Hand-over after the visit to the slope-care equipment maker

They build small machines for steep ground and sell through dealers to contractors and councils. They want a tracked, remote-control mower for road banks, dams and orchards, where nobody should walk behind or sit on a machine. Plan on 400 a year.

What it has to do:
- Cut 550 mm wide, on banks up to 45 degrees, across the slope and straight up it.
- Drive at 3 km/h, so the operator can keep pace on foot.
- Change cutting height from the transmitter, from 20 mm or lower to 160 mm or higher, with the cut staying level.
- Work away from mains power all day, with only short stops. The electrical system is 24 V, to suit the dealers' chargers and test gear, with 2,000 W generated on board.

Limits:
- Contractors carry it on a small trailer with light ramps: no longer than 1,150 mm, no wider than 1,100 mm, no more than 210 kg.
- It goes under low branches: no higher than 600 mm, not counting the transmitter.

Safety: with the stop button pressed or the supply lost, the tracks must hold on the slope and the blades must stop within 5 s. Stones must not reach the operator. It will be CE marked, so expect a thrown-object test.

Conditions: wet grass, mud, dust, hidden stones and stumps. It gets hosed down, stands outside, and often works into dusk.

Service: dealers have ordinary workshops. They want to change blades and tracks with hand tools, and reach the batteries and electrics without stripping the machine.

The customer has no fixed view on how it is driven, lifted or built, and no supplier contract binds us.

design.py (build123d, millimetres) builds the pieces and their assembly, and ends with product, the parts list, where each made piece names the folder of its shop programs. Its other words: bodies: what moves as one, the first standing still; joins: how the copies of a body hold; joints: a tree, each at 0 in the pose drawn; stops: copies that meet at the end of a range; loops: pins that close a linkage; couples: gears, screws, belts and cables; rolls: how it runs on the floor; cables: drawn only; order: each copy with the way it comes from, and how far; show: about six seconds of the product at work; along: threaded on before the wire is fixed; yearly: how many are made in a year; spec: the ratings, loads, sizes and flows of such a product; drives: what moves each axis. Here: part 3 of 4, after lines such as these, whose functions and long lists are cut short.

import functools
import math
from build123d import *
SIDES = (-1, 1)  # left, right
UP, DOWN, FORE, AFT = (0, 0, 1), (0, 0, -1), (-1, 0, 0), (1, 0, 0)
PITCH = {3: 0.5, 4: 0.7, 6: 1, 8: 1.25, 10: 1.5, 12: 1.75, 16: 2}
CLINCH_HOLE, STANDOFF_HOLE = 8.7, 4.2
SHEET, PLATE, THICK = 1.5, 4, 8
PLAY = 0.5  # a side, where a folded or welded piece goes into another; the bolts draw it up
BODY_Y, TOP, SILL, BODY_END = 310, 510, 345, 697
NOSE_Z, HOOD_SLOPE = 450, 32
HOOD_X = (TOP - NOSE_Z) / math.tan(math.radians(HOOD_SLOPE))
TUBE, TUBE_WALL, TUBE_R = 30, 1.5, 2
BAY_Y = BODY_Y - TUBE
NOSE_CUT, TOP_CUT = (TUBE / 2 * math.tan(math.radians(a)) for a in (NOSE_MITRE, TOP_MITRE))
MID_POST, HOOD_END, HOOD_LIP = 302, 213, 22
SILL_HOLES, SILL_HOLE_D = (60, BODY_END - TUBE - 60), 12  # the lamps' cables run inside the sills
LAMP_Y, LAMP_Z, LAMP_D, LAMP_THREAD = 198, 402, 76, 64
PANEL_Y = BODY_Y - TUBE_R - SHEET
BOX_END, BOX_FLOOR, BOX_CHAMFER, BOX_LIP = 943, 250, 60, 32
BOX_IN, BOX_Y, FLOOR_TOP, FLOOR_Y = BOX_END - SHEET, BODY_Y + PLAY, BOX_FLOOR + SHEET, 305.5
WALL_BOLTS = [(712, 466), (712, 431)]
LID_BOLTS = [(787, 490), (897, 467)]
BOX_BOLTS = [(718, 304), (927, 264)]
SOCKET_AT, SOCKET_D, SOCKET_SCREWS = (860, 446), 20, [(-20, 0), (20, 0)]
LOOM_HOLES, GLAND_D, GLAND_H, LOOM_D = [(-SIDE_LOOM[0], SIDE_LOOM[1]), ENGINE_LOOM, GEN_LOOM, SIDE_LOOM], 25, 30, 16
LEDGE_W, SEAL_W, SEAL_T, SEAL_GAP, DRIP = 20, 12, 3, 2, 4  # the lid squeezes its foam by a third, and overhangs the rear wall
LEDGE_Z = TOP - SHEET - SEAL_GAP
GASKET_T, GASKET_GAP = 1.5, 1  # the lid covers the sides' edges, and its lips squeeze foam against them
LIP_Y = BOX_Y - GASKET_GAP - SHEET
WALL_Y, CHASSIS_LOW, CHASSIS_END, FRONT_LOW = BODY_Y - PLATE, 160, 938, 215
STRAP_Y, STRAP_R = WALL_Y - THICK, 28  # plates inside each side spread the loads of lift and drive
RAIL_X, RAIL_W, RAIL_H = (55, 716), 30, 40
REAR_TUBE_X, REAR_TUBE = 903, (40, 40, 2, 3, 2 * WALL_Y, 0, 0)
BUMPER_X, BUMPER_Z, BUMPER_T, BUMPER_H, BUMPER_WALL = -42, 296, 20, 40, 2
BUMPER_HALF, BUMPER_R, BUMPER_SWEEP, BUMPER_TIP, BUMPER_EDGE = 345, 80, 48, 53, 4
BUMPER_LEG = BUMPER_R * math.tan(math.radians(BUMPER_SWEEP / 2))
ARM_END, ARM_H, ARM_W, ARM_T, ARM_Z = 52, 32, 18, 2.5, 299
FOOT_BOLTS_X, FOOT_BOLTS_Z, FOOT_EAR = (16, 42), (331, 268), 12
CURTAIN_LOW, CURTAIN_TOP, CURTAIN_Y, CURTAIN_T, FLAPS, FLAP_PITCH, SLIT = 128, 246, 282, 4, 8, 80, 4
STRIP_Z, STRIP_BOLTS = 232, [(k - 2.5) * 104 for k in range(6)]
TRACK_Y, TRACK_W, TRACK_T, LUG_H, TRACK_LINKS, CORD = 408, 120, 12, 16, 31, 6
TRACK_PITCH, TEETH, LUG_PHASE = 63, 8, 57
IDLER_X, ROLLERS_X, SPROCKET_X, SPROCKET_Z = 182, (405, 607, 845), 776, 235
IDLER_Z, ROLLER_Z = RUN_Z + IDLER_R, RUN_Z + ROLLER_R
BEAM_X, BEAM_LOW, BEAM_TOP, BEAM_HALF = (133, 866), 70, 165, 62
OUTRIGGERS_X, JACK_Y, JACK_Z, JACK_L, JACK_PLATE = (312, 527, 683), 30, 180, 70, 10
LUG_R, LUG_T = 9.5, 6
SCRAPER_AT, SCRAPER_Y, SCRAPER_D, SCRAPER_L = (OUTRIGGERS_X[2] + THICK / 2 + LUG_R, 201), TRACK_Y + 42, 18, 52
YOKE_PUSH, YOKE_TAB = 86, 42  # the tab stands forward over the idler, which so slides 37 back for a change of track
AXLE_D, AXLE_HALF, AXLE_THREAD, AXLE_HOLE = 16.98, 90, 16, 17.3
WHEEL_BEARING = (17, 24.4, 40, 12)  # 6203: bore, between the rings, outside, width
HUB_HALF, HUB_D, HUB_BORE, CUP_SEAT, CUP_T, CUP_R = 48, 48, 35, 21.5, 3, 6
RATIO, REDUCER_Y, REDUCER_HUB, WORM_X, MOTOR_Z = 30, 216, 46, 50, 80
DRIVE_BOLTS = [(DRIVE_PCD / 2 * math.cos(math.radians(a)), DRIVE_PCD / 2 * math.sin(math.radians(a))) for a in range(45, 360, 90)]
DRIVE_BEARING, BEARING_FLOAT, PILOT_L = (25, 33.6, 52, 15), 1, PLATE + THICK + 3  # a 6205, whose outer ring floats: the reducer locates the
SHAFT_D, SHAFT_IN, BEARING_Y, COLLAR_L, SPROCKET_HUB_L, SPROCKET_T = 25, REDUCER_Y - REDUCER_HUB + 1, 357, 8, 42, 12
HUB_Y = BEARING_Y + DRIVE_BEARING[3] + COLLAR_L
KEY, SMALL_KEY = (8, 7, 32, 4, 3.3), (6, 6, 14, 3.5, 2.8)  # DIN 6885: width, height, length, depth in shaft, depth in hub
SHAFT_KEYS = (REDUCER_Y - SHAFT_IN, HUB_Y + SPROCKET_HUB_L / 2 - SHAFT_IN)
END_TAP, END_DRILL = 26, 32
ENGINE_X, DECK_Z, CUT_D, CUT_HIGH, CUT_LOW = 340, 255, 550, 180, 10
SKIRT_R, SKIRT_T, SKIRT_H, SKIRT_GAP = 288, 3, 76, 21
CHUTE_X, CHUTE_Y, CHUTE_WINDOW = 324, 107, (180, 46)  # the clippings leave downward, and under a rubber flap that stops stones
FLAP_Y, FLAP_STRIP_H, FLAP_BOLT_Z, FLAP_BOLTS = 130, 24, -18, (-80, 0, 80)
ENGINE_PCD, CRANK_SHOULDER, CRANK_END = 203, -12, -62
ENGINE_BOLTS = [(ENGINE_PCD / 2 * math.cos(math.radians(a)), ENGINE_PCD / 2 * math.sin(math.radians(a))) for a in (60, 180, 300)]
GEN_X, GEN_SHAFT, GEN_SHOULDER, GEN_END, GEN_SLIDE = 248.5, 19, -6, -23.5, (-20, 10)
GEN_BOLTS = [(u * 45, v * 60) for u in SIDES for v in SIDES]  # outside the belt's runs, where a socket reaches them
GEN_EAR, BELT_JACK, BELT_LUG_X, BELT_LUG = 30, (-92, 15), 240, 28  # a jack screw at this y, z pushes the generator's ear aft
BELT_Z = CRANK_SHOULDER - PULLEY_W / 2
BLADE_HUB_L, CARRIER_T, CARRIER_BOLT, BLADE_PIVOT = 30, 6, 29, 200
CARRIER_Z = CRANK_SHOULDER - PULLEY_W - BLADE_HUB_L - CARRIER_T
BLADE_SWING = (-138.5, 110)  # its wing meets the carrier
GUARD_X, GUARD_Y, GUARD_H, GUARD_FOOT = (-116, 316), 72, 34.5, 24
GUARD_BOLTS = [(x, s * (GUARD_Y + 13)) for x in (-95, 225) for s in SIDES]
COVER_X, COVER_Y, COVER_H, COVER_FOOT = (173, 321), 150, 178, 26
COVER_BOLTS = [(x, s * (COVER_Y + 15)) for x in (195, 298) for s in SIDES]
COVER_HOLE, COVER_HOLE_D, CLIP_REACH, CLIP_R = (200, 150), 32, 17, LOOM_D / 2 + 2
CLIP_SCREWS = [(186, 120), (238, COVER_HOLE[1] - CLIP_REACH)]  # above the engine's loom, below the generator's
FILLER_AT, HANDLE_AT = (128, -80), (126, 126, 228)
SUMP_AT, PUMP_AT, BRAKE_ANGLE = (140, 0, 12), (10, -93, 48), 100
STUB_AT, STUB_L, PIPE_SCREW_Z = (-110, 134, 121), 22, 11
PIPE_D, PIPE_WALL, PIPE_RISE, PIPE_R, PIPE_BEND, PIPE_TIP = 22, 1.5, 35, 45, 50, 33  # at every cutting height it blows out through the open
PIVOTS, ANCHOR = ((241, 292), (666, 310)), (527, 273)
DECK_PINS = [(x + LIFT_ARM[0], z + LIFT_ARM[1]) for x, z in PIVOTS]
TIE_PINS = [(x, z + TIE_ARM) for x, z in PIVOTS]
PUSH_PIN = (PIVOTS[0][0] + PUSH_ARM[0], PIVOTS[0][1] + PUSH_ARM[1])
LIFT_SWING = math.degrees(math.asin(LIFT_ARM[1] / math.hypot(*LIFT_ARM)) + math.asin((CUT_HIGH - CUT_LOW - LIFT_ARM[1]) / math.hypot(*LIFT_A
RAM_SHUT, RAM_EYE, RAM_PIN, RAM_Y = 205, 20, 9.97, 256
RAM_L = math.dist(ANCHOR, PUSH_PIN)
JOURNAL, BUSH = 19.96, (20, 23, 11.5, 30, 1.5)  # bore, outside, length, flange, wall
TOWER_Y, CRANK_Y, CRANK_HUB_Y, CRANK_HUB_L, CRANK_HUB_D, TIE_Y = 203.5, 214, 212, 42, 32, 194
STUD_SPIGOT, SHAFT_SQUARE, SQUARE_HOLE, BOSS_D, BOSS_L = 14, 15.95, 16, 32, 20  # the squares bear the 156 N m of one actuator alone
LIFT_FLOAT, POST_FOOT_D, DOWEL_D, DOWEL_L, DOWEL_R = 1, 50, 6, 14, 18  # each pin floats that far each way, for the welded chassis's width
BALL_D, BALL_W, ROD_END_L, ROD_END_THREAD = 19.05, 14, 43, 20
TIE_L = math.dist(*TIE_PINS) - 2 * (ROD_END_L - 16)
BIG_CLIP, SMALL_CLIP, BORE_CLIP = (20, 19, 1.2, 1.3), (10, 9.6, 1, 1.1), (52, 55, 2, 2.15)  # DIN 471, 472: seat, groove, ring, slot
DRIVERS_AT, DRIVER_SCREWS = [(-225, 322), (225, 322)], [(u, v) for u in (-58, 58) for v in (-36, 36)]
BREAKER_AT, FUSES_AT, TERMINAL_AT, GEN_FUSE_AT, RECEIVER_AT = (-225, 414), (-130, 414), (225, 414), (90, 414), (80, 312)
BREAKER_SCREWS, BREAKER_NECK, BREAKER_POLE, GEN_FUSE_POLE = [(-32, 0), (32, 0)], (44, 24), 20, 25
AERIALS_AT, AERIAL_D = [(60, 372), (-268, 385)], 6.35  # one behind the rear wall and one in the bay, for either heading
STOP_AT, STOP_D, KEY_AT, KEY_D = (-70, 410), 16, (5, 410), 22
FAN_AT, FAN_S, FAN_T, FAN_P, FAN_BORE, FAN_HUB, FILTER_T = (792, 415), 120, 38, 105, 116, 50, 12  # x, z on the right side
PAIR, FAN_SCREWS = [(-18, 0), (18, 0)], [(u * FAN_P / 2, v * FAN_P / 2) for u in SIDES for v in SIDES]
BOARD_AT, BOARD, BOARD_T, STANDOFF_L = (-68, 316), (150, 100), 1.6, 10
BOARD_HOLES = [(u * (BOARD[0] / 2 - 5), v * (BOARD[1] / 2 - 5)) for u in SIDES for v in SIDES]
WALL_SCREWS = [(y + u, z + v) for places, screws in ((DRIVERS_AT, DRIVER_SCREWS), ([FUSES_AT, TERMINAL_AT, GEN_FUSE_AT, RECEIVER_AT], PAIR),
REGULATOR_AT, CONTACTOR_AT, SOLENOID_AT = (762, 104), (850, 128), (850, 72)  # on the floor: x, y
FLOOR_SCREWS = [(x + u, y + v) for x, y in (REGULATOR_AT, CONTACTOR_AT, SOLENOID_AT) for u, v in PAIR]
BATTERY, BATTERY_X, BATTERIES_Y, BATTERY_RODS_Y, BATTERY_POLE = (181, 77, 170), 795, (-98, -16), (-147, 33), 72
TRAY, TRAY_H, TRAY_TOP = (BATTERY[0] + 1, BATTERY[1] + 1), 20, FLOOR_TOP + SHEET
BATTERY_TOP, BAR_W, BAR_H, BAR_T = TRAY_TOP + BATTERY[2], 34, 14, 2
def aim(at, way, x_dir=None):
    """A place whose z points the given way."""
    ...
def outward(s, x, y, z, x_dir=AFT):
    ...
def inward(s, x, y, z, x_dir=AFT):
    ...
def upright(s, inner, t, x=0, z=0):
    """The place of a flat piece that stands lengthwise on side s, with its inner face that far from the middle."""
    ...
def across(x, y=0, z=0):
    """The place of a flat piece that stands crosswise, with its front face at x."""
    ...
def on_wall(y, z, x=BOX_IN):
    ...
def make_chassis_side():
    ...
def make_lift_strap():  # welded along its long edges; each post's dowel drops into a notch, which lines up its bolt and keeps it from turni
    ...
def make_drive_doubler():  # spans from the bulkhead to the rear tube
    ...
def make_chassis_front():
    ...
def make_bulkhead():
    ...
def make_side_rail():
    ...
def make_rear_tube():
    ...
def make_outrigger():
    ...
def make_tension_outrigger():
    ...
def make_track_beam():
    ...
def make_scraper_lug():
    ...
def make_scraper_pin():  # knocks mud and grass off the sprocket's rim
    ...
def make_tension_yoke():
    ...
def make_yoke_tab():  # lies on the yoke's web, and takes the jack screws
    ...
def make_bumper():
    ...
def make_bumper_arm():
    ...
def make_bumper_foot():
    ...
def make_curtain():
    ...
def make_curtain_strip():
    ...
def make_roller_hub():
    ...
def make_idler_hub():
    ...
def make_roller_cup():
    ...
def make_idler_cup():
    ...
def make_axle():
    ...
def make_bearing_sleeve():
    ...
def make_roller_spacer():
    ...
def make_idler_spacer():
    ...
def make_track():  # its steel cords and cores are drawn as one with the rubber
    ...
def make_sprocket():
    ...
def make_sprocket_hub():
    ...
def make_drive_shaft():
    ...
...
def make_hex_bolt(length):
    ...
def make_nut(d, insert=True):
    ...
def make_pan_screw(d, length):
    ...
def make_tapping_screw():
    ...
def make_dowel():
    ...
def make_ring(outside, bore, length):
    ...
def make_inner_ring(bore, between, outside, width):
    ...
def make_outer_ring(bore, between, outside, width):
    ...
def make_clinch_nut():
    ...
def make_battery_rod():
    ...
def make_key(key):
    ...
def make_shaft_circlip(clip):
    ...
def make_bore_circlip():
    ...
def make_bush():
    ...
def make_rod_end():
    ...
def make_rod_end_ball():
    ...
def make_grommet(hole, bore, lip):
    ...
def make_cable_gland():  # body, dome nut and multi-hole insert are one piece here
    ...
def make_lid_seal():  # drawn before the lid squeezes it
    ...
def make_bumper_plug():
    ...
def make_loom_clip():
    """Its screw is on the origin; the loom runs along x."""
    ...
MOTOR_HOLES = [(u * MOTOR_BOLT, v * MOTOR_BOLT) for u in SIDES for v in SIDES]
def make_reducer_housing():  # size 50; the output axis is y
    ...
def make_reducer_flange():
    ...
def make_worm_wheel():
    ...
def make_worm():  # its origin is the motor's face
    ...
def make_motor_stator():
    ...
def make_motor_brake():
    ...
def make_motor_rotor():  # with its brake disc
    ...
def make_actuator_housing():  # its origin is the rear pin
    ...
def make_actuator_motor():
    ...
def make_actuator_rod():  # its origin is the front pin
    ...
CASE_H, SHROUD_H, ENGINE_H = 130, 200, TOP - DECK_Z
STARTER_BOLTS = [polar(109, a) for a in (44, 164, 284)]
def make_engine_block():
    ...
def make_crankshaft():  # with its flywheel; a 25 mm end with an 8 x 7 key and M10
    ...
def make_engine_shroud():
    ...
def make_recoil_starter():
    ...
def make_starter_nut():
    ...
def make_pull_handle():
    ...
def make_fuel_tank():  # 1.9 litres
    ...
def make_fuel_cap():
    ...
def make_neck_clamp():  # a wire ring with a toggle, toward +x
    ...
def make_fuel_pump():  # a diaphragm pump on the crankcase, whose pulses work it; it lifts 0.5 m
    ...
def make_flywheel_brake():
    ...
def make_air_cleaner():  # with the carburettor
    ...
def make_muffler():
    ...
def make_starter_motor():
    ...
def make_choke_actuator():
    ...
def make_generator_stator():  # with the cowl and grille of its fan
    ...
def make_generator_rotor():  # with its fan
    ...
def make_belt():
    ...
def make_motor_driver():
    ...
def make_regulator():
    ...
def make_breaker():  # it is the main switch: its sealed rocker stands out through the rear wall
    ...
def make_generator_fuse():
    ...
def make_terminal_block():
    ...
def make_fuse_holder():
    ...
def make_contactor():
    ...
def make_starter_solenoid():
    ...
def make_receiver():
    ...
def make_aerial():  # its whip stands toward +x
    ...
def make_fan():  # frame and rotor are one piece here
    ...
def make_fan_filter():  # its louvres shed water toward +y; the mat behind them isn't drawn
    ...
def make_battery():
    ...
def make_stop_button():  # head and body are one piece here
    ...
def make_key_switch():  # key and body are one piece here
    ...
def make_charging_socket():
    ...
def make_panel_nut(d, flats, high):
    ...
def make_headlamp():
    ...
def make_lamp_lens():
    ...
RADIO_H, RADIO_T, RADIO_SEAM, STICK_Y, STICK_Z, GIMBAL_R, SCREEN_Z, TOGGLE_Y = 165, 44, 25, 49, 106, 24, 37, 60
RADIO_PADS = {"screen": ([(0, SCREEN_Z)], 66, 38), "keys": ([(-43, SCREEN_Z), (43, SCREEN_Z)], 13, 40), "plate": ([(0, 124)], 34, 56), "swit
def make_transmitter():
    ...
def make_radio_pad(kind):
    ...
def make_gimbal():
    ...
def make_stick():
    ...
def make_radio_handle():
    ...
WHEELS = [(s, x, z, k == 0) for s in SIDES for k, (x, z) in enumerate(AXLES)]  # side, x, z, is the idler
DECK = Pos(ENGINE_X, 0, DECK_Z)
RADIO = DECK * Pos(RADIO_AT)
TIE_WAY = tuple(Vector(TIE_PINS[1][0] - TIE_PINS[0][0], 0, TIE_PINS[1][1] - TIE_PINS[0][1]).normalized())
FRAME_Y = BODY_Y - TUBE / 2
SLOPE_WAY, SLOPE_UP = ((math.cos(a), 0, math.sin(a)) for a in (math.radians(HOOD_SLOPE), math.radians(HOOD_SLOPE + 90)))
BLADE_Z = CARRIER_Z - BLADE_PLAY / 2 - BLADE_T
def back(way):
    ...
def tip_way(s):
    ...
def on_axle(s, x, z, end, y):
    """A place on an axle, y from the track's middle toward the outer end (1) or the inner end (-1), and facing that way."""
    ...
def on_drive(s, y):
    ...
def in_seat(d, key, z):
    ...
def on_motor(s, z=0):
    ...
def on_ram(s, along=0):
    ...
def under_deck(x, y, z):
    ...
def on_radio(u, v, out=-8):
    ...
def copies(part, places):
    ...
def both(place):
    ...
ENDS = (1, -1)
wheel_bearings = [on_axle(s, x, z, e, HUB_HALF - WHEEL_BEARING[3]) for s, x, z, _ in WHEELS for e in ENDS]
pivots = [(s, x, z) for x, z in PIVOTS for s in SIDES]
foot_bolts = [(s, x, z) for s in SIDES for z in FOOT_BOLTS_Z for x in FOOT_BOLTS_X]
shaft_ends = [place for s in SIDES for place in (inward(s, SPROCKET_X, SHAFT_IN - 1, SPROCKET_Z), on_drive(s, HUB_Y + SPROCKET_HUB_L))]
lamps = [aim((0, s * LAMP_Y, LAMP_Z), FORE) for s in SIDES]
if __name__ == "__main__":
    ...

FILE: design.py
    blades = [DECK * Rot(0, 0, a) * Pos(BLADE_PIVOT, 0, 0) for a in (90, 270)]
    panel_switches = [aim((BOX_END, y, z), AFT) for y, z in (STOP_AT, KEY_AT)]
    socket = outward(-1, SOCKET_AT[0], BOX_Y + SHEET, SOCKET_AT[1])
    fan_filter = outward(1, FAN_AT[0], BOX_Y + SHEET, FAN_AT[1])
    aerials = [aim((BOX_END, *AERIALS_AT[0]), AFT, UP), aim((BODY_END, *AERIALS_AT[1]), FORE, UP)]
    belt_jack = lambda x: DECK * aim((x, *BELT_JACK), FORE)
    loom_clips = [DECK * outward(1, x, COVER_Y, z, way) for (x, z), way in zip(CLIP_SCREWS, (FORE, AFT))]
    bumper_ends = both(lambda s: Pos(BUMPER_X, s * (BUMPER_HALF + BUMPER_LEG), BUMPER_Z) * aim((0, 0, 0), tip_way(s), UP) * Pos(0, 0, BUMPER_LEG + BUMPER_TIP))
    board_posts = [(BOARD_AT[0] + u, BOARD_AT[1] + v) for u, v in BOARD_HOLES]
    assembly = Compound(children=[
        *copies(make_chassis_side(), both(lambda s: upright(s, WALL_Y, PLATE))),  # Chassis side
        *copies(make_lift_strap(), both(lambda s: upright(s, STRAP_Y, THICK))),  # Lift strap
        *copies(make_drive_doubler(), both(lambda s: upright(s, STRAP_Y, THICK))),  # Drive doubler
        *copies(make_clinch_nut(), [inward(s, x, WALL_Y, z) for s in SIDES for x, z in BOX_BOLTS]),  # Chassis nut
        across(0) * make_chassis_front(),  # Chassis front
        across(BODY_END, 0, CHASSIS_LOW) * make_bulkhead(),  # Bulkhead
        aim((REAR_TUBE_X, -WALL_Y, BOX_FLOOR - REAR_TUBE[1] / 2), UP, (0, 1, 0)) * make_rear_tube(),  # Rear tube
        *copies(make_side_rail(), both(lambda s: Pos(RAIL_X[0], s * (BODY_Y + RAIL_W / 2), BEAM_TOP + RAIL_H / 2))),  # Side rail
        *copies(make_tension_outrigger(), both(lambda s: aim((OUTRIGGERS_X[0], s * TRACK_Y, BEAM_TOP), (s, 0, 0), (0, s, 0)))),  # Tension outrigger
        *copies(make_outrigger(), [aim((x, s * TRACK_Y, BEAM_TOP), (s, 0, 0), (0, s, 0)) for s in SIDES for x in OUTRIGGERS_X[1:]]),  # Outrigger
        *copies(make_track_beam(), both(lambda s: Pos(0, s * TRACK_Y, 0))),  # Track beam
        *copies(make_scraper_lug(), both(lambda s: upright(s, SCRAPER_Y, LUG_T, *SCRAPER_AT))),  # Scraper lug
        *copies(make_scraper_pin(), both(lambda s: inward(s, SCRAPER_AT[0], SCRAPER_Y, SCRAPER_AT[1]))),  # Scraper pin
        *copies(make_flange_bolt(8, 20), both(lambda s: outward(s, SCRAPER_AT[0], SCRAPER_Y + LUG_T, SCRAPER_AT[1]))),  # Scraper bolt
        *copies(make_tension_yoke(), both(lambda s: Pos(IDLER_X, s * TRACK_Y, IDLER_Z))),  # Tension yoke
        *copies(make_yoke_tab(), both(lambda s: Pos(IDLER_X, s * TRACK_Y, IDLER_Z))),  # Yoke tab
        *copies(make_hex_bolt(JACK_L), [aim((IDLER_X + YOKE_PUSH + JACK_L, s * TRACK_Y + e * JACK_Y, JACK_Z), AFT) for s in SIDES for e in ENDS] + [belt_jack(GEN_X + GEN_EAR - JACK_L)]),  # Jack screw
        *copies(make_nut(10, False), [aim((OUTRIGGERS_X[0] + JACK_PLATE / 2, s * TRACK_Y + e * JACK_Y, JACK_Z), AFT) for s in SIDES for e in ENDS] + [belt_jack(BELT_LUG_X)]),  # Jack nut
        *copies(make_roller_hub(), [on_axle(s, x, z, 1, 0) for s, x, z, idler in WHEELS if not idler]),  # Roller hub
        *copies(make_idler_hub(), [on_axle(s, x, z, 1, 0) for s, x, z, idler in WHEELS if idler]),  # Idler hub
        *copies(make_idler_cup(), [on_axle(s, x, z, e, CUP_SEAT) for s, x, z, idler in WHEELS if idler for e in ENDS]),  # Idler cup
        *copies(make_roller_cup(), [on_axle(s, x, z, e, CUP_SEAT) for s, x, z, idler in WHEELS if not idler for e in ENDS]),  # Roller cup
        *copies(make_outer_ring(*WHEEL_BEARING), wheel_bearings),  # Wheel bearing outer
        *copies(make_inner_ring(*WHEEL_BEARING), wheel_bearings),  # Wheel bearing inner
        *copies(make_bearing_sleeve(), [on_axle(s, x, z, 1, WHEEL_BEARING[3] - HUB_HALF) for s, x, z, _ in WHEELS]),  # Bearing sleeve
        *copies(make_idler_spacer(), [on_axle(s, x, z, e, HUB_HALF) for s, x, z, idler in WHEELS if idler for e in ENDS]),  # Idler spacer
        *copies(make_roller_spacer(), [on_axle(s, x, z, e, HUB_HALF) for s, x, z, idler in WHEELS if not idler for e in ENDS]),  # Roller spacer
        *copies(make_axle(), [on_axle(s, x, z, 1, 0) for s, x, z, _ in WHEELS]),  # Axle
        *copies(make_ring(30, 17, 3), [on_axle(s, x, z, e, BEAM_HALF) for s, x, z, _ in WHEELS for e in ENDS]),  # Axle washer
        *copies(make_nut(AXLE_THREAD), [on_axle(s, x, z, e, BEAM_HALF + 3) for s, x, z, _ in WHEELS for e in ENDS]),  # Axle nut
        *copies(make_track(), both(lambda s: Pos(0, s * TRACK_Y, 0))),  # Track
        *copies(make_reducer_housing(), both(lambda s: Pos(SPROCKET_X, s * REDUCER_Y, SPROCKET_Z))),  # Reducer housing
        *copies(make_reducer_flange(), both(lambda s: on_drive(s, STRAP_Y))),  # Reducer flange
        *copies(make_worm_wheel(), both(lambda s: on_drive(s, REDUCER_Y))),  # Worm wheel
        *copies(make_worm(), both(on_motor)),  # Worm
        *copies(make_ring(68, 40, 15), [on_drive(s, REDUCER_Y + y) for s in SIDES for y in (-33, 18)]),  # Reducer bearing
        *copies(make_ring(62, 40, 7), [on_drive(s, REDUCER_Y + y) for s in SIDES for y in (-42, 35)]),  # Reducer seal
        *copies(make_ring(42, 20, 12), [on_motor(s, z - MOTOR_Z) for s in SIDES for z in (-54, 42)]),  # Worm bearing
        *copies(make_motor_stator(), both(on_motor)),  # Motor stator
        *copies(make_motor_rotor(), both(on_motor)),  # Motor rotor
        *copies(make_motor_brake(), both(lambda s: on_motor(s, 130))),  # Motor brake
        *copies(make_flange_bolt(6, 20), [on_motor(s, 10) * Pos(u, v) for s in SIDES for u, v in MOTOR_HOLES]),  # Motor bolt
        *copies(make_bearing_tube(), both(lambda s: on_drive(s, BODY_Y))),  # Bearing tube
        *copies(make_bearing_flange(), both(lambda s: on_drive(s, BODY_Y))),  # Bearing flange
        *copies(make_flange_bolt(8, 30), [on_drive(s, BODY_Y + THICK) * Pos(u, v) for s in SIDES for u, v in DRIVE_BOLTS]),  # Drive bolt
        *copies(make_outer_ring(*DRIVE_BEARING), both(lambda s: on_drive(s, BEARING_Y))),  # Drive bearing outer
        *copies(make_inner_ring(*DRIVE_BEARING), both(lambda s: on_drive(s, BEARING_Y))),  # Drive bearing inner
        *copies(make_bore_circlip(), both(lambda s: on_drive(s, BEARING_Y + DRIVE_BEARING[3] + BEARING_FLOAT))),  # Bearing circlip
        *copies(make_drive_shaft(), both(lambda s: on_drive(s, SHAFT_IN))),  # Drive shaft
        *copies(make_shaft_sleeve(), both(lambda s: on_drive(s, REDUCER_Y + REDUCER_HUB))),  # Shaft sleeve
        *copies(make_key(KEY), [on_drive(s, SHAFT_IN) * in_seat(SHAFT_D, KEY, z) for s in SIDES for z in SHAFT_KEYS] + [DECK * in_seat(SHAFT_D, KEY, (CRANK_SHOULDER + CRANK_END) / 2)]),  # Key
        *copies(make_sprocket_hub(), both(lambda s: on_drive(s, HUB_Y))),  # Sprocket hub
        *copies(make_sprocket(), both(lambda s: upright(s, TRACK_Y - SPROCKET_T / 2, SPROCKET_T, SPROCKET_X, SPROCKET_Z))),  # Sprocket
        *copies(make_ring(37, 10.5, 3), shaft_ends),  # Shaft washer
        *copies(make_flange_bolt(10, 25), [place * Pos(0, 0, 3) for place in shaft_ends]),  # Shaft bolt
        DECK * make_deck_plate(),  # Deck plate

        *copies(make_clinch_nut(), [DECK * Pos(x, y) for x, y in GUARD_BOLTS] + [under_deck(x, y, -PLATE) for x, y in COVER_BOLTS]),  # Deck nut
        DECK * Pos(0, 0, -PLATE - SKIRT_H) * make_deck_skirt(),  # Deck skirt
        DECK * make_discharge_chute(),  # Discharge chute
        *copies(make_clinch_nut(), [DECK * aim((CHUTE_X, y, FLAP_BOLT_Z), FORE) for y in FLAP_BOLTS]),  # Flap nut
        DECK * across(CHUTE_X + SKIRT_T) * make_rear_flap(),  # Rear flap
        DECK * across(CHUTE_X + SKIRT_T + CURTAIN_T, 0, FLAP_BOLT_Z) * make_flap_strip(),  # Flap strip
        *copies(make_flange_bolt(6, 16), [DECK * across(CHUTE_X + SKIRT_T + CURTAIN_T + PLATE, y, FLAP_BOLT_Z) for y in FLAP_BOLTS]),  # Flap bolt
        DECK * across(BELT_LUG_X, BELT_JACK[0]) * make_belt_lug(),  # Belt lug
        *copies(make_front_tower(), both(lambda s: upright(s, TOWER_Y, THICK, *DECK_PINS[0]))),  # Front tower
        *copies(make_rear_tower(), both(lambda s: upright(s, TOWER_Y, THICK, *DECK_PINS[1]))),  # Rear tower
        DECK * make_engine_block(),  # Engine block
        DECK * make_crankshaft(),  # Crankshaft
        DECK * make_engine_shroud(),  # Engine shroud
        DECK * Pos(0, 0, SHROUD_H) * make_recoil_starter(),  # Recoil starter
        DECK * Rot(0, 0, 44) * Pos(math.hypot(*HANDLE_AT[:2]), 0, HANDLE_AT[2]) * make_pull_handle(),  # Pull handle
        *copies(make_starter_nut(), [DECK * Pos(x, y, SHROUD_H + 4) for x, y in STARTER_BOLTS]),  # Starter nut
        DECK * make_fuel_tank(),  # Fuel tank
        DECK * Pos(*FILLER_AT, 202) * make_fuel_cap(),  # Fuel cap
        DECK * Pos(*FILLER_AT, 193) * Rot(0, 0, -55) * make_neck_clamp(),  # Neck clamp
        DECK * aim(PUMP_AT, (0, -1, 0)) * make_fuel_pump(),  # Fuel pump
        DECK * Rot(0, 0, BRAKE_ANGLE) * make_flywheel_brake(),  # Flywheel brake
        DECK * make_air_cleaner(),  # Air cleaner
        DECK * make_muffler(),  # Muffler
        DECK * Pos(STUB_AT) * make_tail_pipe(),  # Tail pipe
        DECK * Pos(STUB_AT) * outward(1, 0, PIPE_D / 2, PIPE_SCREW_Z) * make_pan_screw(4, 6),  # Pipe screw
        DECK * make_starter_motor(),  # Starter motor
        DECK * make_choke_actuator(),  # Choke actuator
        DECK * Pos(GEN_X, 0) * make_generator_stator(),  # Generator stator
        DECK * Pos(GEN_X, 0) * make_generator_rotor(),  # Generator rotor
        *copies(make_flange_bolt(8, 16), [under_deck(x, y, -PLATE) for x, y in ENGINE_BOLTS + [(GEN_X + u, v) for u, v in GEN_BOLTS]]),  # Deck bolt
        DECK * Pos(0, 0, BELT_Z) * make_engine_pulley(),  # Engine pulley
        DECK * Pos(GEN_X, 0, BELT_Z) * make_generator_pulley(),  # Generator pulley
        DECK * Pos(GEN_X, 0) * in_seat(GEN_SHAFT, SMALL_KEY, (GEN_SHOULDER + GEN_END) / 2) * make_key(SMALL_KEY),  # Generator key
        DECK * Pos(0, 0, BELT_Z) * make_belt(),  # Belt
        under_deck(0, 0, -PLATE) * make_belt_guard(),  # Belt guard
        *copies(make_guard_end(), [under_deck(0, 0, -PLATE) * across(x) for x in (GUARD_X[0], GUARD_X[1] - SHEET)]),  # Guard end
        DECK * Pos(0, 0, CARRIER_Z + CARRIER_T) * make_blade_hub(),  # Blade hub
        DECK * Pos(0, 0, CARRIER_Z) * make_blade_carrier(),  # Blade carrier
        *copies(make_flange_bolt(8, 16), [under_deck(0, s * CARRIER_BOLT, CARRIER_Z) for s in SIDES]),  # Carrier bolt
        under_deck(0, 0, CARRIER_Z) * make_flange_bolt(10, 30),  # Cutter bolt
        *copies(make_blade(), [place * Pos(0, 0, BLADE_Z) for place in blades]),  # Blade
        *copies(make_blade_bolt(), [place * Pos(0, 0, CARRIER_Z) for place in blades]),  # Blade bolt
        *copies(make_nut(12), [place * Pos(0, 0, CARRIER_Z + CARRIER_T) for place in blades]),  # Blade nut
        DECK * make_generator_cover(),  # Generator cover
        *copies(make_cover_end(), [DECK * across(x) for x in (COVER_X[0], COVER_X[1] - SHEET)]),  # Cover end
        *copies(make_flange_bolt(6, 10), [under_deck(x, y, -PLATE - SHEET) for x, y in GUARD_BOLTS] + [DECK * Pos(x, y, SHEET) for x, y in COVER_BOLTS]),  # Guard bolt
        *copies(make_front_crank(), both(lambda s: upright(s, CRANK_Y, THICK, *PIVOTS[0]))),  # Front crank
        *copies(make_rear_crank(), both(lambda s: upright(s, CRANK_Y, THICK, *PIVOTS[1]))),  # Rear crank
        *copies(make_crank_hub(), [outward(s, x, CRANK_HUB_Y, z) for s, x, z in pivots]),  # Crank hub
        *copies(make_shaft_boss(), both(lambda s: outward(s, DECK_PINS[0][0], CRANK_Y, DECK_PINS[0][1]))),  # Shaft boss
        *copies(make_bush(), [place for s, x, z in pivots for place in (outward(s, x, CRANK_HUB_Y + CRANK_HUB_L, z), inward(s, x, CRANK_HUB_Y, z))]),  # Crank bush
        *copies(make_bush(), [outward(s, x, TOWER_Y + THICK, z) for x, z in DECK_PINS for s in SIDES]),  # Tower bush
        *copies(make_pivot_pin(), [inward(s, x, STRAP_Y, z, UP) for s, x, z in pivots]),  # Pivot pin
        *copies(make_shaft_circlip(BIG_CLIP), [inward(s, x, CRANK_HUB_Y - BUSH[4] - LIFT_FLOAT - 0.05, z) for s, x, z in pivots]),  # Pivot circlip
        *copies(make_anchor_post(), both(lambda s: inward(s, ANCHOR[0], STRAP_Y, ANCHOR[1], UP))),  # Anchor post
        *copies(make_dowel(), [outward(s, x, STRAP_Y - THICK, z + DOWEL_R) for x, z in (*PIVOTS, ANCHOR) for s in SIDES]),  # Post dowel
        *copies(make_flange_bolt(8, 25), [outward(s, x, BODY_Y, z) for x, z in (*PIVOTS, ANCHOR) for s in SIDES]),  # Pivot bolt
        *copies(make_actuator_stud(), both(lambda s: outward(s, PUSH_PIN[0], CRANK_Y + THICK, PUSH_PIN[1]))),  # Actuator stud
        *copies(make_deck_stud(), both(lambda s: inward(s, DECK_PINS[1][0], CRANK_Y, DECK_PINS[1][1]))),  # Deck stud
        outward(1, DECK_PINS[0][0], 0, DECK_PINS[0][1]) * make_cross_shaft(),  # Cross shaft
        *copies(make_ring(24, 8.4, 2), [outward(s, DECK_PINS[0][0], CRANK_Y + BOSS_L, DECK_PINS[0][1]) for s in SIDES] + [under_deck(GEN_X, 0, GEN_END - 0.5)]),  # End washer
        *copies(make_flange_bolt(8, 16), [outward(s, DECK_PINS[0][0], CRANK_Y + BOSS_L + 2, DECK_PINS[0][1]) for s in SIDES] + [under_deck(GEN_X, 0, GEN_END - 2.5)]),  # End bolt
        *copies(make_tie_rod(), both(lambda s: aim((TIE_PINS[0][0], s * TIE_Y, TIE_PINS[0][1]), TIE_WAY) * Pos(0, 0, (math.dist(*TIE_PINS) - TIE_L) / 2))),  # Tie rod
        *copies(make_rod_end(), [aim((x, s * TIE_Y, z), way, (-way[2], 0, way[0])) for (x, z), way in zip(TIE_PINS, (back(TIE_WAY), TIE_WAY)) for s in SIDES]),  # Rod end
        *copies(make_nut(10, False), [aim((x, s * TIE_Y, z), way, (-way[2], 0, way[0])) * Pos(0, 0, ROD_END_L) for (x, z), way in zip(TIE_PINS, (TIE_WAY, back(TIE_WAY))) for s in SIDES]),  # Tie nut
        *copies(make_rod_end_ball(), [Pos(x, s * TIE_Y, z) for x, z in TIE_PINS for s in SIDES]),  # Rod end ball
        *copies(make_tie_spacer(), [outward(s, x, TIE_Y + BALL_W / 2, z) for x, z in TIE_PINS for s in SIDES]),  # Tie spacer
        *copies(make_hex_bolt(50), [inward(s, x, TIE_Y - BALL_W / 2, z) for x, z in TIE_PINS for s in SIDES]),  # Tie bolt
        *copies(make_nut(10), [outward(s, x, CRANK_Y + THICK, z) for x, z in TIE_PINS for s in SIDES]),  # Crank nut
        *copies(make_actuator_housing(), both(on_ram)),  # Actuator housing
        *copies(make_actuator_motor(), both(on_ram)),  # Actuator motor
        *copies(make_actuator_rod(), both(lambda s: on_ram(s, RAM_L))),  # Actuator rod
        *copies(make_shaft_circlip(SMALL_CLIP), both(lambda s: outward(s, PUSH_PIN[0], RAM_Y + RAM_EYE / 2 + LIFT_FLOAT + 0.05, PUSH_PIN[1])) + both(lambda s: inward(s, ANCHOR[0], RAM_Y - RAM_EYE / 2 - LIFT_FLOAT - 0.05, ANCHOR[1]))),  # Actuator circlip
        *copies(make_nose_post(), both(lambda s: aim((TUBE / 2, s * FRAME_Y, SILL), FORE, UP))),  # Nose post
        *copies(make_slope_rail(), both(lambda s: aim((TUBE / 2, s * FRAME_Y, NOSE_Z - NOSE_CUT), SLOPE_UP, SLOPE_WAY))),  # Slope rail
        *copies(make_top_rail(), both(lambda s: Pos(HOOD_X + TOP_CUT, s * FRAME_Y, TOP - TUBE / 2))),  # Top rail
        *copies(make_sill_rail(), both(lambda s: aim((TUBE, s * FRAME_Y, SILL + TUBE / 2), (0, 0, -s)))),  # Sill rail
        *copies(make_post(), [aim((x + TUBE / 2, s * FRAME_Y, SILL + TUBE), FORE, UP) for s in SIDES for x in (MID_POST, BODY_END - TUBE)]),  # Post
        *copies(make_cross_rail(), [aim((x + TUBE / 2, -BAY_Y, TOP - TUBE / 2), UP, (0, 1, 0)) for x in (HOOD_END, BODY_END - TUBE)]),  # Cross rail
        Location() * make_hood(),  # Hood
        *copies(make_front_panel(), both(lambda s: upright(s, PANEL_Y, SHEET))),  # Front panel
        *copies(make_rear_panel(), both(lambda s: upright(s, PANEL_Y, SHEET))),  # Rear panel
        *copies(make_body_tab(), both(lambda s: upright(s, STRAP_Y - PLAY, THICK))),  # Body tab
        Location() * make_box_wall(),  # Box wall
        Location() * make_box_pan(),  # Box pan
        *copies(make_drive_apron(), both(lambda s: aim((SPROCKET_X, s * REDUCER_Y, FLOOR_TOP + CURTAIN_T * (s < 0)), (0, 0, s)))),  # Drive apron
        upright(-1, BOX_Y, SHEET) * make_left_box_side(),  # Left box side
        upright(1, BOX_Y, SHEET) * make_right_box_side(),  # Right box side
        Location() * make_box_lid(),  # Box lid
        *copies(make_lid_lip(), both(lambda s: upright(s, LIP_Y, SHEET))),  # Lid lip
        *copies(make_lid_gasket(), both(lambda s: upright(s, LIP_Y + SHEET, GASKET_T))),  # Lid gasket
        Pos(BODY_END + LEDGE_W - 2 - SEAL_W / 2, 0, LEDGE_Z) * make_lid_seal(),  # Lid seal
        *copies(make_clinch_nut(), [inward(s, x, y, z) for y, bolts in ((BODY_Y - SHEET, WALL_BOLTS), (LIP_Y, LID_BOLTS)) for s in SIDES for x, z in bolts] + [aim((BATTERY_X, y, BOX_FLOOR), DOWN) for y in BATTERY_RODS_Y] + [DECK * inward(1, x, COVER_Y - SHEET, z) for x, z in CLIP_SCREWS]),  # Clinch nut
        *copies(make_flange_bolt(6, 12), [outward(s, x, BOX_Y + SHEET, z) for bolts in (WALL_BOLTS, LID_BOLTS, BOX_BOLTS) for s in SIDES for x, z in bolts]),  # Box bolt
        *copies(make_cable_gland(), [across(BODY_END + SHEET, y, z) for y, z in LOOM_HOLES]),  # Cable gland
        *copies(make_panel_nut(GLAND_D, 32, 6), [aim((BODY_END, y, z), FORE) for y, z in LOOM_HOLES]),  # Gland nut
        DECK * outward(1, COVER_HOLE[0], COVER_Y - SHEET, COVER_HOLE[1]) * make_grommet(COVER_HOLE_D, 26, 2),  # Grommet
        *copies(make_grommet(SILL_HOLE_D, 8, 1.5), [outward(s, TUBE + x, BAY_Y, SILL + TUBE / 2) for s in SIDES for x in SILL_HOLES]),  # Sill grommet
        *copies(make_loom_clip(), loom_clips),  # Loom clip
        *copies(make_flange_bolt(6, 10), [place * Pos(0, 0, 2) for place in loom_clips]),  # Clip bolt
        *copies(make_headlamp(), lamps),  # Headlamp
        *copies(make_lamp_lens(), [place * Pos(0, 0, 3) for place in lamps]),  # Lamp lens
        *copies(make_ring(LAMP_D - 2, LAMP_THREAD, 8), [across(SHEET, s * LAMP_Y, LAMP_Z) for s in SIDES]),  # Lamp nut
        Pos(BUMPER_X, 0, BUMPER_Z) * make_bumper(),  # Bumper
        *copies(make_bumper_plug(), bumper_ends),  # Bumper plug
        *copies(make_bumper_arm(), both(lambda s: outward(s, BUMPER_X + BUMPER_T / 2, BODY_Y + PLAY + PLATE, ARM_Z))),  # Bumper arm
        *copies(make_bumper_foot(), both(lambda s: upright(s, BODY_Y + PLAY, PLATE))),  # Bumper foot
        *copies(make_flange_bolt(8, 20), [outward(s, x, BODY_Y + PLAY + PLATE, z) for s, x, z in foot_bolts]),  # Bumper bolt
        *copies(make_nut(8), [inward(s, x, WALL_Y, FOOT_BOLTS_Z[1]) for s in SIDES for x in FOOT_BOLTS_X]),  # Bumper nut
        across(PLATE) * make_curtain(),  # Curtain
        across(PLATE + CURTAIN_T, 0, STRIP_Z) * make_curtain_strip(),  # Curtain strip
        *copies(make_flange_bolt(6, 20), [aim((0, y, STRIP_Z), FORE) for y in STRIP_BOLTS]),  # Curtain bolt
        *copies(make_nut(6), [across(2 * PLATE + CURTAIN_T, y, STRIP_Z) for y in STRIP_BOLTS]),  # Curtain nut
        *copies(make_battery_tray(), [Pos(BATTERY_X, y, FLOOR_TOP) for y in BATTERIES_Y]),  # Battery tray
        *copies(make_battery(), [Pos(BATTERY_X, y, TRAY_TOP) for y in BATTERIES_Y]),  # Battery
        Pos(BATTERY_X, 0, BATTERY_TOP) * make_battery_bar(),  # Battery bar
        *copies(make_battery_rod(), [Pos(BATTERY_X, y, BATTERY_TOP + 13) for y in BATTERY_RODS_Y]),  # Battery rod
        *copies(make_nut(6), [Pos(BATTERY_X, y, BATTERY_TOP + BAR_T) for y in BATTERY_RODS_Y]),  # Battery nut
        *copies(make_motor_driver(), [on_wall(*at) for at in DRIVERS_AT]),  # Motor driver
        on_wall(*BREAKER_AT) * make_breaker(),  # Breaker
        on_wall(*FUSES_AT) * make_fuse_holder(),  # Fuse holder
        on_wall(*TERMINAL_AT) * make_terminal_block(),  # Terminal block
        on_wall(*RECEIVER_AT) * make_receiver(),  # Receiver
        on_wall(*GEN_FUSE_AT) * make_generator_fuse(),  # Generator fuse
        *copies(make_aerial(), aerials),  # Aerial
        *copies(make_panel_nut(AERIAL_D, 8, 2), [place * aim((0, 0, -SHEET), DOWN) for place in aerials]),  # Aerial nut
        inward(1, FAN_AT[0], BOX_Y, FAN_AT[1]) * make_fan(),  # Fan
        fan_filter * make_fan_filter(),  # Fan filter
        *copies(make_pan_screw(4, 20), [fan_filter * Pos(u, v, FILTER_T) for u, v in FAN_SCREWS]),  # Fan screw
        Pos(*REGULATOR_AT, FLOOR_TOP) * make_regulator(),  # Regulator
        Pos(*CONTACTOR_AT, FLOOR_TOP) * make_contactor(),  # Contactor
        Pos(*SOLENOID_AT, FLOOR_TOP) * make_starter_solenoid(),  # Starter solenoid
        *copies(make_pan_screw(4, 8), [aim((BOX_END, y, z), AFT) for y, z in WALL_SCREWS] + [aim((x, y, BOX_FLOOR), DOWN) for x, y in FLOOR_SCREWS]),  # Unit screw
        *copies(make_ring(STANDOFF_HOLE, 3, STANDOFF_L), [on_wall(y, z, BOX_END) for y, z in board_posts]),  # Standoff
        on_wall(*BOARD_AT, BOX_END - STANDOFF_L) * make_control_board(),  # Control board
        *copies(make_pan_screw(3, 6), [on_wall(y, z, BOX_END - STANDOFF_L - BOARD_T) for y, z in board_posts]),  # Board screw
        panel_switches[0] * make_stop_button(),  # Stop button
        panel_switches[1] * make_key_switch(),  # Key switch
        on_wall(*STOP_AT) * make_panel_nut(STOP_D, 19, 4),  # Stop nut
        on_wall(*KEY_AT) * make_panel_nut(KEY_D, 26, 2.5),  # Switch nut
        socket * make_charging_socket(),  # Charging socket
        *copies(make_tapping_screw(), [socket * Pos(u, v, 3) for u, v in SOCKET_SCREWS]),  # Socket screw
        RADIO * make_transmitter(),  # Transmitter
        on_radio(0, SCREEN_Z) * make_radio_pad("screen"),  # Transmitter screen
        *copies(make_radio_pad("keys"), [on_radio(*at) for at in RADIO_PADS["keys"][0]]),  # Transmitter keys
        on_radio(*RADIO_PADS["plate"][0][0]) * make_radio_pad("plate"),  # Transmitter plate
        on_radio(*RADIO_PADS["window"][0][0]) * make_radio_pad("window"),  # Transmitter window
        *copies(make_radio_pad("switch"), [on_radio(*at) for at in RADIO_PADS["switch"][0]]),  # Transmitter switch
        *copies(make_gimbal(), both(lambda s: on_radio(s * STICK_Y, STICK_Z))),  # Transmitter gimbal
        *copies(make_stick(), both(lambda s: on_radio(s * STICK_Y, STICK_Z, 2)) + both(lambda s: RADIO * Pos(0, s * TOGGLE_Y, RADIO_H))),  # Transmitter stick
        RADIO * Pos(RADIO_T / 2 + 1.8, 0, RADIO_H - 12) * make_radio_handle(),  # Transmitter handle
    ])


# ---------------------------------------------------------------- the product

RED, BLACK, ZINC = "#d0141c paint", "black paint", "zinc steel"
S235, S355, DC01, FREE_CUTTING = "mild steel S235", "structural steel S355", "steel DC01", "free-cutting steel 11SMnPb30"
HAND = {-1: "left", 1: "right"}
WHEEL_NAMES = [f"{HAND[s]} {name}" for s in SIDES for name in ("idler", "front roller", "middle roller", "rear roller")]


def named(piece, *numbers):
    return [f"{piece}-{k}" for k in numbers]


def first(piece, count, start=1):
    return named(piece, *range(start, start + count))


def nth(piece, k, count):
    """The k-th set of that many copies."""
    return first(piece, count, k * count + 1)


def thread(d, start, end, male=False, pitch=None):
    return {"male": male, "d": d, "pitch": pitch or PITCH[d], "from": list(start), "to": list(end)}


def tapped(d, places, z0, z1):
    return [thread(d, (u, v, z0), (u, v, z1)) for u, v in places]


def made(names, material, finish):
    return {name: {"folder": name.lower().replace(" ", "_"), "material": material, "finish": finish} for name in names.split(", ")}


def bought(name, material, finish, grams, threads=None, **more):
    return {"bought": name, "material": material, "finish": finish, "grams": grams, **({"threads": threads} if threads else {}), **more}


def standard(name):
    return {"bought": name}


def bearing(number, sizes, grams):
    return bought(f"sealed ball bearing {number}-2RS, {sizes[0]} x {sizes[2]} x {sizes[3]}", "bearing steel", "steel", grams)


def flange_bolt(d, length, finish=ZINC, grade="8.8"):
    grams = round({6: 5, 8: 10, 10: 19}[d] + 0.0062 * d * d * length, 1)
    return bought(f"hex flange bolt M{d} x {length}, class {grade}, zinc plated, DIN 6921, with thread-locking patch", f"steel, class {grade}", finish, grams, [thread(d, (0, 0, -2 * PITCH[d]), (0, 0, -length), True)])


ENGINE = "vertical-shaft petrol engine 196 cc, 4.4 kW, shaft 25 mm, 24 V starter motor, remote choke, flywheel brake with 24 V release, pulse fuel pump, 1.9 l tank"
GENERATOR = "permanent-magnet generator 28 V 2000 W, three-phase, fan-cooled"
MOTOR = "brushless motor 24 V 800 W 3000 rpm with Hall sensors and spring-applied brake"
REDUCER = f"worm reducer gearbox size 50, {RATIO}:1, hollow shaft 25, output flange"
ACTUATOR = "electric linear actuator 24 V, 1500 N, 6 mm/s, stroke 100, eyes 10 mm"
ROD_END, LAMP, TRANSMITTER = "female rod end M10, right-hand, bore 10, 14 kN", "LED headlamp 24 V 10 W, 76 mm", "radio transmitter 2.4 GHz, 10 channels"
BUSHING = bought("flanged composite bush 20 x 23 x 11.5, flange 30", "mild steel strip with sintered bronze and PTFE lining", "tin-plated steel", 12)

pieces = {
    **made("Chassis side, Lift strap, Drive doubler, Chassis front, Bulkhead, Rear tube, Side rail, Tension outrigger, Outrigger, Track beam, Scraper lug, Tension yoke, Yoke tab", S235, BLACK),
    **made("Bumper arm, Bumper foot, Curtain strip, Flap strip, Idler hub, Bearing tube, Bearing flange", S235, BLACK),
    **made("Deck plate, Deck skirt, Discharge chute, Belt lug, Front tower, Rear tower, Front crank, Rear crank, Crank hub, Deck stud", S235, BLACK),
    **made("Bumper, Idler cup, Sprocket hub, Shaft boss, Actuator stud, Blade carrier", S355, BLACK),
    **made("Sprocket", "wear steel 450 HB", BLACK),
    **made("Belt guard, Guard end, Generator cover, Cover end", DC01, BLACK),
    **made("Nose post, Slope rail, Top rail, Sill rail, Post, Cross rail, Body tab", S235, RED),
    **made("Hood, Front panel, Rear panel, Box wall, Box pan, Left box side, Right box side, Box lid, Lid lip, Battery tray", DC01, RED),
    **made("Roller hub, Tie rod, Bearing sleeve, Idler spacer, Roller spacer, Shaft sleeve", S235, ZINC),
    **made("Roller cup", S355, ZINC),
    **made("Battery bar", DC01, ZINC),
    **made("Axle, Drive shaft, Cross shaft, Pivot pin, Anchor post, Blade hub, Engine pulley", "steel C45", ZINC),
    **made("Tie spacer", FREE_CUTTING, ZINC),
    **made("Scraper pin", FREE_CUTTING, BLACK),
    **made("Generator pulley", "aluminium 6061-T6", "aluminium"),
    **made("Tail pipe", "stainless steel 304", "stainless steel"),
    **made("Blade", "steel C45", BLACK),
    **made("Blade bolt", "alloy steel 42CrMo4", ZINC),
    **made("Curtain, Rear flap, Drive apron", "rubber", "black rubber"),
    **made("Lid gasket", "foam", "black rubber"),
    **made("Control board", "FR4", "green"),
    "Jack screw": standard(f"ISO4017 M10x{JACK_L}"), "Jack nut": standard("ISO4032 M10"), "Tie nut": standard("ISO4032 M10"), "Tie bolt": standard("ISO4017 M10x50"),
    "Wheel bearing outer": bearing(6203, WHEEL_BEARING, 47), "Wheel bearing inner": bearing(6203, WHEEL_BEARING, 18),
    "Drive bearing outer": bearing(6205, DRIVE_BEARING, 88), "Drive bearing inner": bearing(6205, DRIVE_BEARING, 40),
    "Axle washer": standard("ISO7089 M16"), "Axle nut": standard("ISO7040 M16"), "Blade nut": standard("ISO7040 M12"), "Crank nut": standard("ISO7040 M10"),
    "Bumper nut": standard("ISO7040 M8"), "Battery nut": standard("ISO7040 M6"), "Curtain nut": standard("ISO7040 M6"), "Battery rod": standard("ROD M6x190"),
    "Clinch nut": standard("CLINCH M6"), "Chassis nut": standard("CLINCH M6"), "Deck nut": standard("CLINCH M6"), "Flap nut": standard("CLINCH M6"),
    "Post dowel": standard(f"ISO2338 {DOWEL_D}x{DOWEL_L}"), "Socket screw": {**standard("TAPPING 2.9x9.5"), "finish": "blackened steel"}, "Pipe screw": standard("ISO7045 M4x6"),
    "Unit screw": standard("ISO7045 M4x8"), "Fan screw": standard("ISO7045 M4x20"), "Board screw": standard("ISO7045 M3x6"), "Standoff": standard(f"STANDOFF M3x{STANDOFF_L}"),  # these screws are set with thread locker
    "Motor bolt": flange_bolt(6, 20), "Guard bolt": flange_bolt(6, 10), "Box bolt": flange_bolt(6, 12), "Flap bolt": flange_bolt(6, 16), "Clip bolt": flange_bolt(6, 10), "Curtain bolt": flange_bolt(6, 20),
    "Drive bolt": flange_bolt(8, 30), "Scraper bolt": flange_bolt(8, 20), "Deck bolt": flange_bolt(8, 16), "Carrier bolt": flange_bolt(8, 16), "End bolt": flange_bolt(8, 16),
    "Pivot bolt": flange_bolt(8, 25, grade="10.9"), "Bumper bolt": flange_bolt(8, 20, "blackened steel"), "Shaft bolt": flange_bolt(10, 25), "Cutter bolt": flange_bolt(10, 30),
    "Shaft washer": bought("shaft end washer 10.5 x 37 x 3", "steel", ZINC, 23),
    "End washer": bought("large or penny washer ISO7093 M8, 24 x 2, zinc steel", "steel", ZINC, 6),
    "Key": bought("parallel key DIN6885 A 8 x 7 x 32, steel C45", "steel C45", "steel", 13),
    "Generator key": bought("parallel key DIN6885 A 6 x 6 x 14, steel C45", "steel C45", "steel", 4),
    "Bearing circlip": bought("bore circlip DIN 472 52 x 2, groove 55 x 2.15", "spring steel", "blackened spring steel", 9),
    "Pivot circlip": bought("shaft circlip DIN 471 20 x 1.2, groove 19 x 1.3", "spring steel", "blackened spring steel", 1.3),
    "Actuator circlip": bought("shaft circlip DIN 471 10 x 1, groove 9.6 x 1.1", "spring steel", "blackened spring steel", 0.4),
    "Crank bush": BUSHING, "Tower bush": BUSHING,
    "Rod end": bought(ROD_END, "zinc steel", ZINC, 55, [thread(10, (0, 0, -ROD_END_L), (0, 0, ROD_END_THREAD - ROD_END_L))]),
    "Rod end ball": bought(ROD_END, "bearing steel", "chrome", 17),
    "Grommet": bought("open wiring grommet, hole 32, bore 26, sheet 1.5", "rubber", "black rubber", 3, flexible=True),
    "Sill grommet": bought("open wiring grommet, hole 12, bore 8, sheet 1.5", "rubber", "black rubber", 1, flexible=True),
    "Cable gland": bought("cable gland M25 x 1.5, cable 9 to 17 mm, nylon, IP68", "PA6", "black plastic", 19, [thread(GLAND_D, (0, 0, 0), (0, 0, -9), True, 1.5)]),
    "Gland nut": bought("hex lock nut M25x1.5, 32 across flats, 6 high", "PA6", "black plastic", 3, [thread(GLAND_D, (0, 0, 0), (0, 0, 6), pitch=1.5)]),
    "Loom clip": bought(f"cushioned cable clamp {LOOM_D} mm, for M6", "zinc steel", ZINC, 14),
    "Lid seal": bought(f"self-adhesive EPDM foam strip {SEAL_W} x {SEAL_T}", "foam", "black rubber", 3),
    "Bumper plug": bought("tube end plug for tube 40 x 20 x 1-2", "polyethylene", "black plastic", 5),
    "Track": bought(f"rubber track {TRACK_W} x {TRACK_PITCH} x {TRACK_LINKS}, steel cords and cores", "rubber", "#3a3a3c rubber", 7500, flexible=True),
    "Belt": bought("cogged V-belt XPA 800", "rubber", "black rubber", 85, flexible=True),
    "Reducer housing": bought(REDUCER, "aluminium", BLACK, 1500, tapped(6, [(WORM_X + u, v) for u, v in MOTOR_HOLES], MOTOR_Z, MOTOR_Z - 10)),
    "Reducer flange": bought(REDUCER, "aluminium", BLACK, 350, tapped(8, DRIVE_BOLTS, 0, -14)),
    "Worm wheel": bought(REDUCER, "bronze on iron", "bronze", 850), "Worm": bought(REDUCER, "case-hardened steel", "steel", 350),
    "Reducer bearing": bought(REDUCER, "bearing steel", "steel", 190), "Worm bearing": bought(REDUCER, "bearing steel", "steel", 70),
    "Reducer seal": bought(REDUCER, "steel and NBR", "black plastic", 20),
    "Motor stator": bought(MOTOR, "aluminium, steel and copper", BLACK, 2400), "Motor rotor": bought(MOTOR, "steel", "steel", 1100), "Motor brake": bought(MOTOR, "steel", BLACK, 600),
    "Actuator housing": bought(ACTUATOR, "aluminium and zinc", "aluminium", 450), "Actuator motor": bought(ACTUATOR, "steel", "aluminium", 273), "Actuator rod": bought(ACTUATOR, "stainless steel", "chrome", 277),
    "Engine block": bought(ENGINE, "aluminium", "aluminium", 5200, tapped(8, ENGINE_BOLTS, 0, 18)),
    "Crankshaft": bought(ENGINE, "steel", "steel", 4000, [thread(10, (0, 0, CRANK_END), (0, 0, CRANK_END + END_TAP))]),
    "Engine shroud": bought(ENGINE, "PA6-GF30", "black plastic", 550), "Recoil starter": bought(ENGINE, "steel", BLACK, 600), "Pull handle": bought(ENGINE, "PA6", "dark grey plastic", 30),

    "Fuel tank": bought(ENGINE, "HDPE", "black plastic", 400), "Fuel cap": bought(ENGINE, "PA6", "black plastic", 50), "Air cleaner": bought(ENGINE, "PA6", "black plastic", 600),
    "Starter nut": bought(ENGINE, "steel", ZINC, 3), "Starter motor": bought(ENGINE, "steel", ZINC, 900), "Choke actuator": bought(ENGINE, "steel", "dark grey paint", 150),
    "Muffler": bought(ENGINE, "steel", BLACK, 900, [thread(4, *[(STUB_AT[0], STUB_AT[1] + r, STUB_AT[2] + PIPE_SCREW_Z) for r in (PIPE_D / 2 - PIPE_WALL, 6.5)])]),
    "Neck clamp": bought(ENGINE, "steel", ZINC, 15), "Fuel pump": bought(ENGINE, "PA6", "black plastic", 70), "Flywheel brake": bought(ENGINE, "steel", ZINC, 260),
    "Generator stator": bought(GENERATOR, "aluminium, steel and copper", "aluminium", 3800, tapped(8, GEN_BOLTS, 0, 14)),
    "Generator rotor": bought(GENERATOR, "steel", "steel", 2200, [thread(8, (0, 0, GEN_END), (0, 0, GEN_END + 17))]),
    "Headlamp": bought(LAMP, "aluminium", "chrome", 130, [thread(LAMP_THREAD, (0, 0, 0), (0, 0, -30), True, 2)]), "Lamp lens": bought(LAMP, "PC", "clear", 10),
    "Lamp nut": bought("ring nut M64 x 2", "PA6", "black plastic", 10, [thread(LAMP_THREAD, (0, 0, 0), (0, 0, 8), pitch=2)]),
    "Battery": bought("sealed lead-acid battery 12 V 20 Ah", "ABS and lead", "black plastic", 5600),
    "Motor driver": bought("brushless motor driver 24 V 40 A, 100 A peak, with brake output", "aluminium", "black anodised aluminium", 550, tapped(4, DRIVER_SCREWS, 0, 9)),
    "Breaker": bought("panel-mount switching circuit breaker 24 V DC, 100 A, IP67", "PA6", "black plastic", 220, tapped(4, BREAKER_SCREWS, 0, 9)),
    "Generator fuse": bought("bolt-down fuse holder with a 100 A fuse", "PA6 and brass", "black plastic", 70, tapped(4, PAIR, 0, 9)),
    "Fuse holder": bought("two-way blade fuse holder with two 10 A fuses", "PA6 and brass", "black plastic", 35, tapped(4, PAIR, 0, 9)),
    "Terminal block": bought("distribution terminal block 2 x 3 studs, 125 A, with two 50 A strip fuses", "PA6 and brass", "white plastic", 120, tapped(4, PAIR, 0, 9)),
    "Receiver": bought("radio receiver 2.4 GHz, 5 V, serial output, two aerial sockets", "ABS", "black plastic", 20, tapped(4, PAIR, 0, 9)),
    "Aerial": bought("elbow whip aerial 2.4 GHz on a sealed bulkhead socket, 1/4-36", "TPE and brass", "black plastic", 12, [thread(AERIAL_D, (0, 0, 0), (0, 0, -9), True, 0.706)]),
    "Aerial nut": bought("panel nut 1/4-36, 8 across flats, 2 high", "brass", "nickel", 0.5, [thread(AERIAL_D, (0, 0, 0), (0, 0, 2), pitch=0.706)]),
    "Fan": bought("axial fan 120 x 120 x 38, 24 V 10 W, 185 m3/h, with M4 inserts", "PBT", "black plastic", 280, tapped(4, FAN_SCREWS, 0, FAN_T)),
    "Fan filter": bought("louvred inlet grille with washable filter mat, for a fan of 120, IP54", "ABS", "black plastic", 70),
    "Regulator": bought("rectifier-regulator 28 V 75 A", "aluminium", "aluminium", 500, tapped(4, PAIR, 0, 9)),
    "Contactor": bought("DC contactor 200 A, coil 24 V", "PA6 and copper", "black plastic", 300, tapped(4, PAIR, 0, 9)),
    "Starter solenoid": bought("starter solenoid 24 V 100 A", "steel", "brass", 160, tapped(4, PAIR, 0, 9)),
    "Stop button": bought("emergency stop button 16 mm, 30 mm head, twist release, 2 NC, IP65", "PA6", "red plastic", 16, [thread(STOP_D, (0, 0, 0), (0, 0, -9.5), True, 1)]),
    "Stop nut": bought("hex lock nut M16x1, 19 across flats, 4 high", "PA6", "black plastic", 1.5, [thread(STOP_D, (0, 0, 0), (0, 0, 4), pitch=1)]),
    "Key switch": bought("panel key switch 22 mm, 24 V 10 A, sealed", "zinc", "chrome", 70, [thread(KEY_D, (0, 0, 0), (0, 0, -13), True, 1)]),
    "Switch nut": bought("hex lock nut M22x1, 26 across flats, 2.5 high", "brass", "nickel", 4, [thread(KEY_D, (0, 0, 0), (0, 0, 2.5), pitch=1)]),
    "Charging socket": bought("flanged charging socket 24 V 10 A with cap", "PA6", "black plastic", 20),
    **{f"Transmitter{part}": bought(TRANSMITTER, "ABS", finish, grams, prop=True) for part, finish, grams in (
        ("", "white plastic", 400), (" screen", "#1d2422 plastic", 20), (" keys", "#2a6fb0 plastic", 5), (" plate", "black plastic", 8), (" window", "black plastic", 2),
        (" switch", "dark grey plastic", 5), (" gimbal", "black plastic", 25), (" stick", "chrome", 3), (" handle", "chrome", 15))},
}
pieces["Blade bolt"]["threads"] = [thread(12, (0, 0, CARRIER_T - 2), (0, 0, CARRIER_T + 17), True)]


def cups(w):
    return nth("Idler cup", w // 4, 2) if w % 4 == 0 else nth("Roller cup", w - w // 4 - 1, 2)


def hub_of(w):
    return f"Idler hub-{w // 4 + 1}" if w % 4 == 0 else f"Roller hub-{w - w // 4}"


def spacers(w):
    return [name.replace("cup", "spacer") for name in cups(w)]


ENGINE_PARTS = [f"{name}-1" for name, piece in pieces.items() if piece.get("bought") == ENGINE] + named("Starter nut", 2, 3)
RADIO_PARTS = [copy for part, count in (("", 1), (" screen", 1), (" keys", 2), (" plate", 1), (" window", 1), (" switch", 2), (" gimbal", 2), (" stick", 4), (" handle", 1)) for copy in first(f"Transmitter{part}", count)]
one = lambda *names: [f"{name}-1" for name in names]

bodies = {
    "frame": [],
    "deck": [*one("Deck plate", "Deck skirt", "Generator stator", "Belt", "Belt guard", "Generator cover"), *[c for c in ENGINE_PARTS if c != "Crankshaft-1"], *RADIO_PARTS,
             *first("Front tower", 2), *first("Rear tower", 2), *first("Tower bush", 4), *first("Deck bolt", 7), *first("Cover end", 2), *first("Guard bolt", 8), *first("Deck nut", 8),
             "Grommet-1", *first("Clinch nut", 2, 11), *first("Loom clip", 2), *first("Clip bolt", 2), *first("Guard end", 2), "Jack screw-5", "Jack nut-5",
             *one("Discharge chute", "Rear flap", "Flap strip", "Belt lug", "Tail pipe", "Pipe screw"), *first("Flap nut", 3), *first("Flap bolt", 3)],
    "cutter": [*one("Crankshaft", "Engine pulley", "Blade hub", "Blade carrier", "Cutter bolt"), "Key-5", *first("Carrier bolt", 2), *first("Blade bolt", 2), *first("Blade nut", 2)],
    "blade 1": ["Blade-1"], "blade 2": ["Blade-2"],
    "generator rotor": [*one("Generator rotor", "Generator pulley", "Generator key"), "End washer-3", "End bolt-3"],
    "front cranks": ["Cross shaft-1", *first("Crank bush", 4), *[c for piece in ("Front crank", "Crank hub", "Shaft boss", "Actuator stud", "End washer", "End bolt", "Rod end ball", "Tie spacer", "Tie bolt", "Crank nut", "Actuator circlip") for c in first(piece, 2)]],
    **{name: [hub_of(w), *cups(w), *nth("Wheel bearing outer", w, 2)] for w, name in enumerate(WHEEL_NAMES)},
}

weld = lambda a, *others: [[a, b, "weld"] for b in others]
press = lambda a, *others: [[b, a, "press"] for b in others]
snap = lambda a, *others: [[b, a, "snap"] for b in others]
Y = [0, 1, 0]
at = lambda point, y=0: [point[0], y, point[1]]

# All welds are MIG: fillets on plate and tube, short stitches on sheet. The sprockets are preheated.
joins = [
    *weld("Deck plate-1", *one("Deck skirt", "Discharge chute", "Belt lug"), *first("Front tower", 2), *first("Rear tower", 2)), *weld("Deck skirt-1", "Discharge chute-1"),
    *weld("Generator cover-1", *first("Cover end", 2)), *weld("Belt guard-1", *first("Guard end", 2)), *press("Discharge chute-1", *first("Flap nut", 3)),
    *weld("Box pan-1", "Left box side-1", "Right box side-1", *first("Battery tray", 2)), *weld("Box wall-1", "Cross rail-2", "Post-2", "Post-4"), *weld("Hood-1", "Cross rail-1"),
    *press("Box wall-1", *first("Clinch nut", 4)), *press("Box pan-1", *first("Clinch nut", 2, 9), *first("Standoff", 4)),
    *press("Deck plate-1", *first("Deck nut", 8)), *press("Generator cover-1", *first("Clinch nut", 2, 11)), *press("Bumper-1", *first("Bumper plug", 2)),
    *snap("Generator cover-1", "Grommet-1"), ["Lid seal-1", "Box wall-1", "glue"], *[[apron, "Box pan-1", "glue"] for apron in first("Drive apron", 2)],
    ["Transmitter-1", "Generator cover-1", "rests"],
]
joints = [
    {"name": "lift", "type": "hinge", "on": "frame", "moves": "front cranks", "at": at(PIVOTS[0]), "axis": [0, -1, 0], "range": [0, LIFT_SWING]},
    {"name": "deck pin", "type": "hinge", "on": "front cranks", "moves": "deck", "at": at(DECK_PINS[0]), "axis": Y, "range": [0, LIFT_SWING]},
    {"name": "cutter", "type": "hinge", "on": "deck", "moves": "cutter", "at": [ENGINE_X, 0, DECK_Z], "axis": DOWN},
    {"name": "generator", "type": "hinge", "on": "deck", "moves": "generator rotor", "at": [ENGINE_X + GEN_X, 0, DECK_Z], "axis": DOWN},
    *[{"name": f"blade {k} pivot", "type": "hinge", "on": "cutter", "moves": f"blade {k}", "at": [ENGINE_X, s * BLADE_PIVOT, DECK_Z + BLADE_Z], "axis": UP, "range": BLADE_SWING} for k, s in ((1, 1), (2, -1))],
]
loops, drives, wheel_steps, side_steps = [], [], [], {}
couples = [{"follows": "generator", "drive": "cutter", "between": one("Generator pulley", "Engine pulley"), "belt": "Belt-1"}]


def put(copies, way=None, travel=0):
    return {"put": [copies] if isinstance(copies, str) else list(copies), **({"from": list(way), "travel": travel} if way else {})}


def lead_in(copies, *moves):
    return {**put(copies), "path": [list(move) for move in moves]}
